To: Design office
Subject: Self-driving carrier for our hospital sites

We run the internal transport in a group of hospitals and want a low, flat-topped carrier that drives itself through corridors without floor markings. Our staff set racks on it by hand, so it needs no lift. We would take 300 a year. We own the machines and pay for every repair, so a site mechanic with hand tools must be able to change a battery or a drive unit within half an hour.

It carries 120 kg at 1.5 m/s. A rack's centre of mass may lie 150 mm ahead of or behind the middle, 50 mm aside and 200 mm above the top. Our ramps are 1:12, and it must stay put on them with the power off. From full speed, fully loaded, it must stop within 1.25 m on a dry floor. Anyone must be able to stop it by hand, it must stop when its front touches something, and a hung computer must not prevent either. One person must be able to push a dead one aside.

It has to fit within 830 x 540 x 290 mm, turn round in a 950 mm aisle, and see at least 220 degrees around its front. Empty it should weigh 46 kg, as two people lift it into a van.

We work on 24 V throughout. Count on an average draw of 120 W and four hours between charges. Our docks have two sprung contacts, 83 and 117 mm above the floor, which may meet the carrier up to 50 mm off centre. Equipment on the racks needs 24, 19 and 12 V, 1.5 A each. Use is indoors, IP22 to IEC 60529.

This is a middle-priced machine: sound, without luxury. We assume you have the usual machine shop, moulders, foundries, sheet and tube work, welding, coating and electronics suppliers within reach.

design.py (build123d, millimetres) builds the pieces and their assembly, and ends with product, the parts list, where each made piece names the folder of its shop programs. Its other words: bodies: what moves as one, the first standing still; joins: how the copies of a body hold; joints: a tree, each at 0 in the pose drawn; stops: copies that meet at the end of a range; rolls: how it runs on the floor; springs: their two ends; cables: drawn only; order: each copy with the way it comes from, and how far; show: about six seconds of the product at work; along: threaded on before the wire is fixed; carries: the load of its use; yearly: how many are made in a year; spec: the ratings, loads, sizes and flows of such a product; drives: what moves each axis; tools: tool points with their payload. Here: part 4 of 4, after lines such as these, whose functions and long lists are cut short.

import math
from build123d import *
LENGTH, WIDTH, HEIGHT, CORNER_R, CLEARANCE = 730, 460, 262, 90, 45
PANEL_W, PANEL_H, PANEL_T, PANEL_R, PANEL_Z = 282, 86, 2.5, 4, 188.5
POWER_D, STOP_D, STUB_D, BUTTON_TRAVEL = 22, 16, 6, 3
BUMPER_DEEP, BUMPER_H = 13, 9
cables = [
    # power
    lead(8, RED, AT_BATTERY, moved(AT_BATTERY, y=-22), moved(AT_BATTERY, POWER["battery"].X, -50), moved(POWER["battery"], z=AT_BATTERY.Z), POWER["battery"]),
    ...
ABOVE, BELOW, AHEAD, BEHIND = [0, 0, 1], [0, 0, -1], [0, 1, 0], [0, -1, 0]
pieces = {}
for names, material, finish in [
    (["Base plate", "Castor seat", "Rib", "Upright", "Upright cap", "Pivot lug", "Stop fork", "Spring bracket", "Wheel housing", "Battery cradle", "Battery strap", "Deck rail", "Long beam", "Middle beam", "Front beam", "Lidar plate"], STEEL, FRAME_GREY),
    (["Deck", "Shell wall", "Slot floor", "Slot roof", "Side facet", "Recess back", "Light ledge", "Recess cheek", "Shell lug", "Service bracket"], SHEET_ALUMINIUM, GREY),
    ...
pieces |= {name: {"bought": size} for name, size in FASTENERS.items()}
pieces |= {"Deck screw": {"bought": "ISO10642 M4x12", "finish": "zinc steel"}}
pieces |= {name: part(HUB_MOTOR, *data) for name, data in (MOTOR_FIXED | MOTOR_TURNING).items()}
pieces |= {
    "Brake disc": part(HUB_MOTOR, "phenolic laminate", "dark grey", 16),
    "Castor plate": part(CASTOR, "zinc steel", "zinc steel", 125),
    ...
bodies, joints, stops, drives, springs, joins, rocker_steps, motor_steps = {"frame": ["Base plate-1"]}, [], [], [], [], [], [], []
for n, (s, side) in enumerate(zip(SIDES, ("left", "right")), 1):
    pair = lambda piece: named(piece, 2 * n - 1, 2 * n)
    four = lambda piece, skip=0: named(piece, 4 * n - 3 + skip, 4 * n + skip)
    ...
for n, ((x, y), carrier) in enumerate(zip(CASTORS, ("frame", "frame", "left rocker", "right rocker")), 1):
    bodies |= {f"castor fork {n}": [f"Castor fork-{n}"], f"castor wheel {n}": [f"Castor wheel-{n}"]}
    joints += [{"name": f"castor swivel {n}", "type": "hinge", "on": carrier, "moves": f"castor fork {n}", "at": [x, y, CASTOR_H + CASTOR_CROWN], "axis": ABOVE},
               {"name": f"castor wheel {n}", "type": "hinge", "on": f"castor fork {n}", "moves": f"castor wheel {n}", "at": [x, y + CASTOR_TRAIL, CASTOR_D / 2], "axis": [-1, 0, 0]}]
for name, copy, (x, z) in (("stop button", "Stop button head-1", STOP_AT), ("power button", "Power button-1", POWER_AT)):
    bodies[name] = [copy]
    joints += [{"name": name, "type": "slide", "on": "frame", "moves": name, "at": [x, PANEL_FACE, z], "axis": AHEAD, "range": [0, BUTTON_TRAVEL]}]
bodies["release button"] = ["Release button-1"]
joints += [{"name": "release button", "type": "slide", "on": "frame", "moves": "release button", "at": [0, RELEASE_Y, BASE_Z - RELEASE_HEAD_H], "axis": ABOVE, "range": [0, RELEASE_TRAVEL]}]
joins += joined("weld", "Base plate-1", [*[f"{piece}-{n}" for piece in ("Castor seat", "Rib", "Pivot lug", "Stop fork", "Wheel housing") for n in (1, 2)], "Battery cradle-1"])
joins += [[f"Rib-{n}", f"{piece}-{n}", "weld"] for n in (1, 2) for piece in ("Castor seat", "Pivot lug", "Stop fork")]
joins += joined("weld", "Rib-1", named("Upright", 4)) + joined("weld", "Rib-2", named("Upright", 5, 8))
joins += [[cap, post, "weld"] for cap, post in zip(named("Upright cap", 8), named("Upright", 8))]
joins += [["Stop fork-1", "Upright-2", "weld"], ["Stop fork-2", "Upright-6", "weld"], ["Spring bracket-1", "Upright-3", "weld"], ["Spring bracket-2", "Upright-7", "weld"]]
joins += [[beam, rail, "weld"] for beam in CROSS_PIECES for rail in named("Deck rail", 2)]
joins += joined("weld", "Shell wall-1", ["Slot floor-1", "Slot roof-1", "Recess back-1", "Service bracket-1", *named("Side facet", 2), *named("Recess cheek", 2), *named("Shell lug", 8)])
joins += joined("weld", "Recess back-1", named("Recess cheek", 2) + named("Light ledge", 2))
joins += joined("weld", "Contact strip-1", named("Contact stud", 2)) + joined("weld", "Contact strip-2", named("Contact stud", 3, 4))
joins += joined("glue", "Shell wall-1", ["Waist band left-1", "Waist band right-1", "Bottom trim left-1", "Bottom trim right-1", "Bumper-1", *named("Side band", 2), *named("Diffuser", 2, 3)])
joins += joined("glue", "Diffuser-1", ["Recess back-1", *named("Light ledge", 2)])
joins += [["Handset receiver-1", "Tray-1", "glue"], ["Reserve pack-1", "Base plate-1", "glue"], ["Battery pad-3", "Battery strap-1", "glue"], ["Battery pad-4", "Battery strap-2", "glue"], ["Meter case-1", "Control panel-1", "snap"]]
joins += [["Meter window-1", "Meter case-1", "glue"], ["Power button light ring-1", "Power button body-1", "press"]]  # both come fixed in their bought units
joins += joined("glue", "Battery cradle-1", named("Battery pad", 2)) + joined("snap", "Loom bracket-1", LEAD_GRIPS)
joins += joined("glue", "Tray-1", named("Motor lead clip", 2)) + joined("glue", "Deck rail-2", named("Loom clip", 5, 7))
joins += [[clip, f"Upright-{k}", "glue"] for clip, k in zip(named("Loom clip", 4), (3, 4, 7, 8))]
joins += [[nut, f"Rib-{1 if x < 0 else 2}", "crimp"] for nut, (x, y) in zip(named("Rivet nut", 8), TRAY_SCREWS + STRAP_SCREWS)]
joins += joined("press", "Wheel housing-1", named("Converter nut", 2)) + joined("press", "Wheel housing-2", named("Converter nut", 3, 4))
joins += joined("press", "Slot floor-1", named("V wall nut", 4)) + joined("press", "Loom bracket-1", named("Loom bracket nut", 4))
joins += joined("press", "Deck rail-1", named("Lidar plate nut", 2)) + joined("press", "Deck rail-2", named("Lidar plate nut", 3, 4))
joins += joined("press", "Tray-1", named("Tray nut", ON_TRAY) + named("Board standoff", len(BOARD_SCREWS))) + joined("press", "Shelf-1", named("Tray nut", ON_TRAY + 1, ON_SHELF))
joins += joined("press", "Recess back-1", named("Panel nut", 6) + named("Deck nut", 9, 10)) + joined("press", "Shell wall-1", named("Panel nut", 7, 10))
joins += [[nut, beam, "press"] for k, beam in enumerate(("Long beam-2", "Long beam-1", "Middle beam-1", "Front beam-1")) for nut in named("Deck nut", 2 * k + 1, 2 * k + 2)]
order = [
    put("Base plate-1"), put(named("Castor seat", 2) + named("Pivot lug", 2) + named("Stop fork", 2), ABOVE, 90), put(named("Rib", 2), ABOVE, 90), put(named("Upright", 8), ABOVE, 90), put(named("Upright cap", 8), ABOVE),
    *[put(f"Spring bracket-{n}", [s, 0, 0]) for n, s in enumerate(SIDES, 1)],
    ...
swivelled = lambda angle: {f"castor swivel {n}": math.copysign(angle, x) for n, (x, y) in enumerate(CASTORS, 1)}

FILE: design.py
show = [{"move": {"power button": BUTTON_TRAVEL}, "seconds": 0.3}, {"light": True, "seconds": 0.3},
        {"move": {"roll": -400}, "seconds": 1.6},
        {"move": {"roll": -300, **swivelled(180)}, "seconds": 0.8},
        {"move": {"roll": 550}, "seconds": 2.7}, {"move": {"stop button": BUTTON_TRAVEL}, "seconds": 0.3}]

product = {
    "name": "DT-01 Pro differential-drive mobile base",
    "yearly": 300,
    "pieces": pieces,
    "bodies": bodies,
    "joins": joins,
    "joints": joints,
    "stops": stops,
    "springs": springs,
    "drives": drives,
    "tools": [{"on": "Deck-1", "at": [0, 0, HEIGHT], "payload_kg": 120}],
    "carries": [{"on": ["Deck-1"], "newtons": 1180}],
    "rolls": {"along": AHEAD, "wheels": [["left wheel", "Tyre-1"], ["right wheel", "Tyre-2"], *[[f"castor wheel {n}", f"Castor wheel-{n}"] for n in range(1, 5)]]},
    "cables": cables,
    "order": order,
    "show": show,
    "spec": {"size": [LENGTH + BUMPER_DEEP + PANEL_T, WIDTH + 2 * BUMPER_DEEP, HEIGHT], "grams": 46000, "volts": 24, "watts": 120, "run_hours": 4,
             "ip": 22,  # against drips and fingers from above and the sides; the tyres run in housings and all boards are varnished; the underside is open at castors, axle clamps and vents
             "loads": [{"on": "Deck-1", "newtons": 1180, "way": BELOW, "at": [0, 150, HEIGHT]},  # the payload off centre
                       {"on": "Deck-1", "newtons": 240, "way": AHEAD, "at": [0, 0, HEIGHT]}]},  # the payload in an emergency stop
}
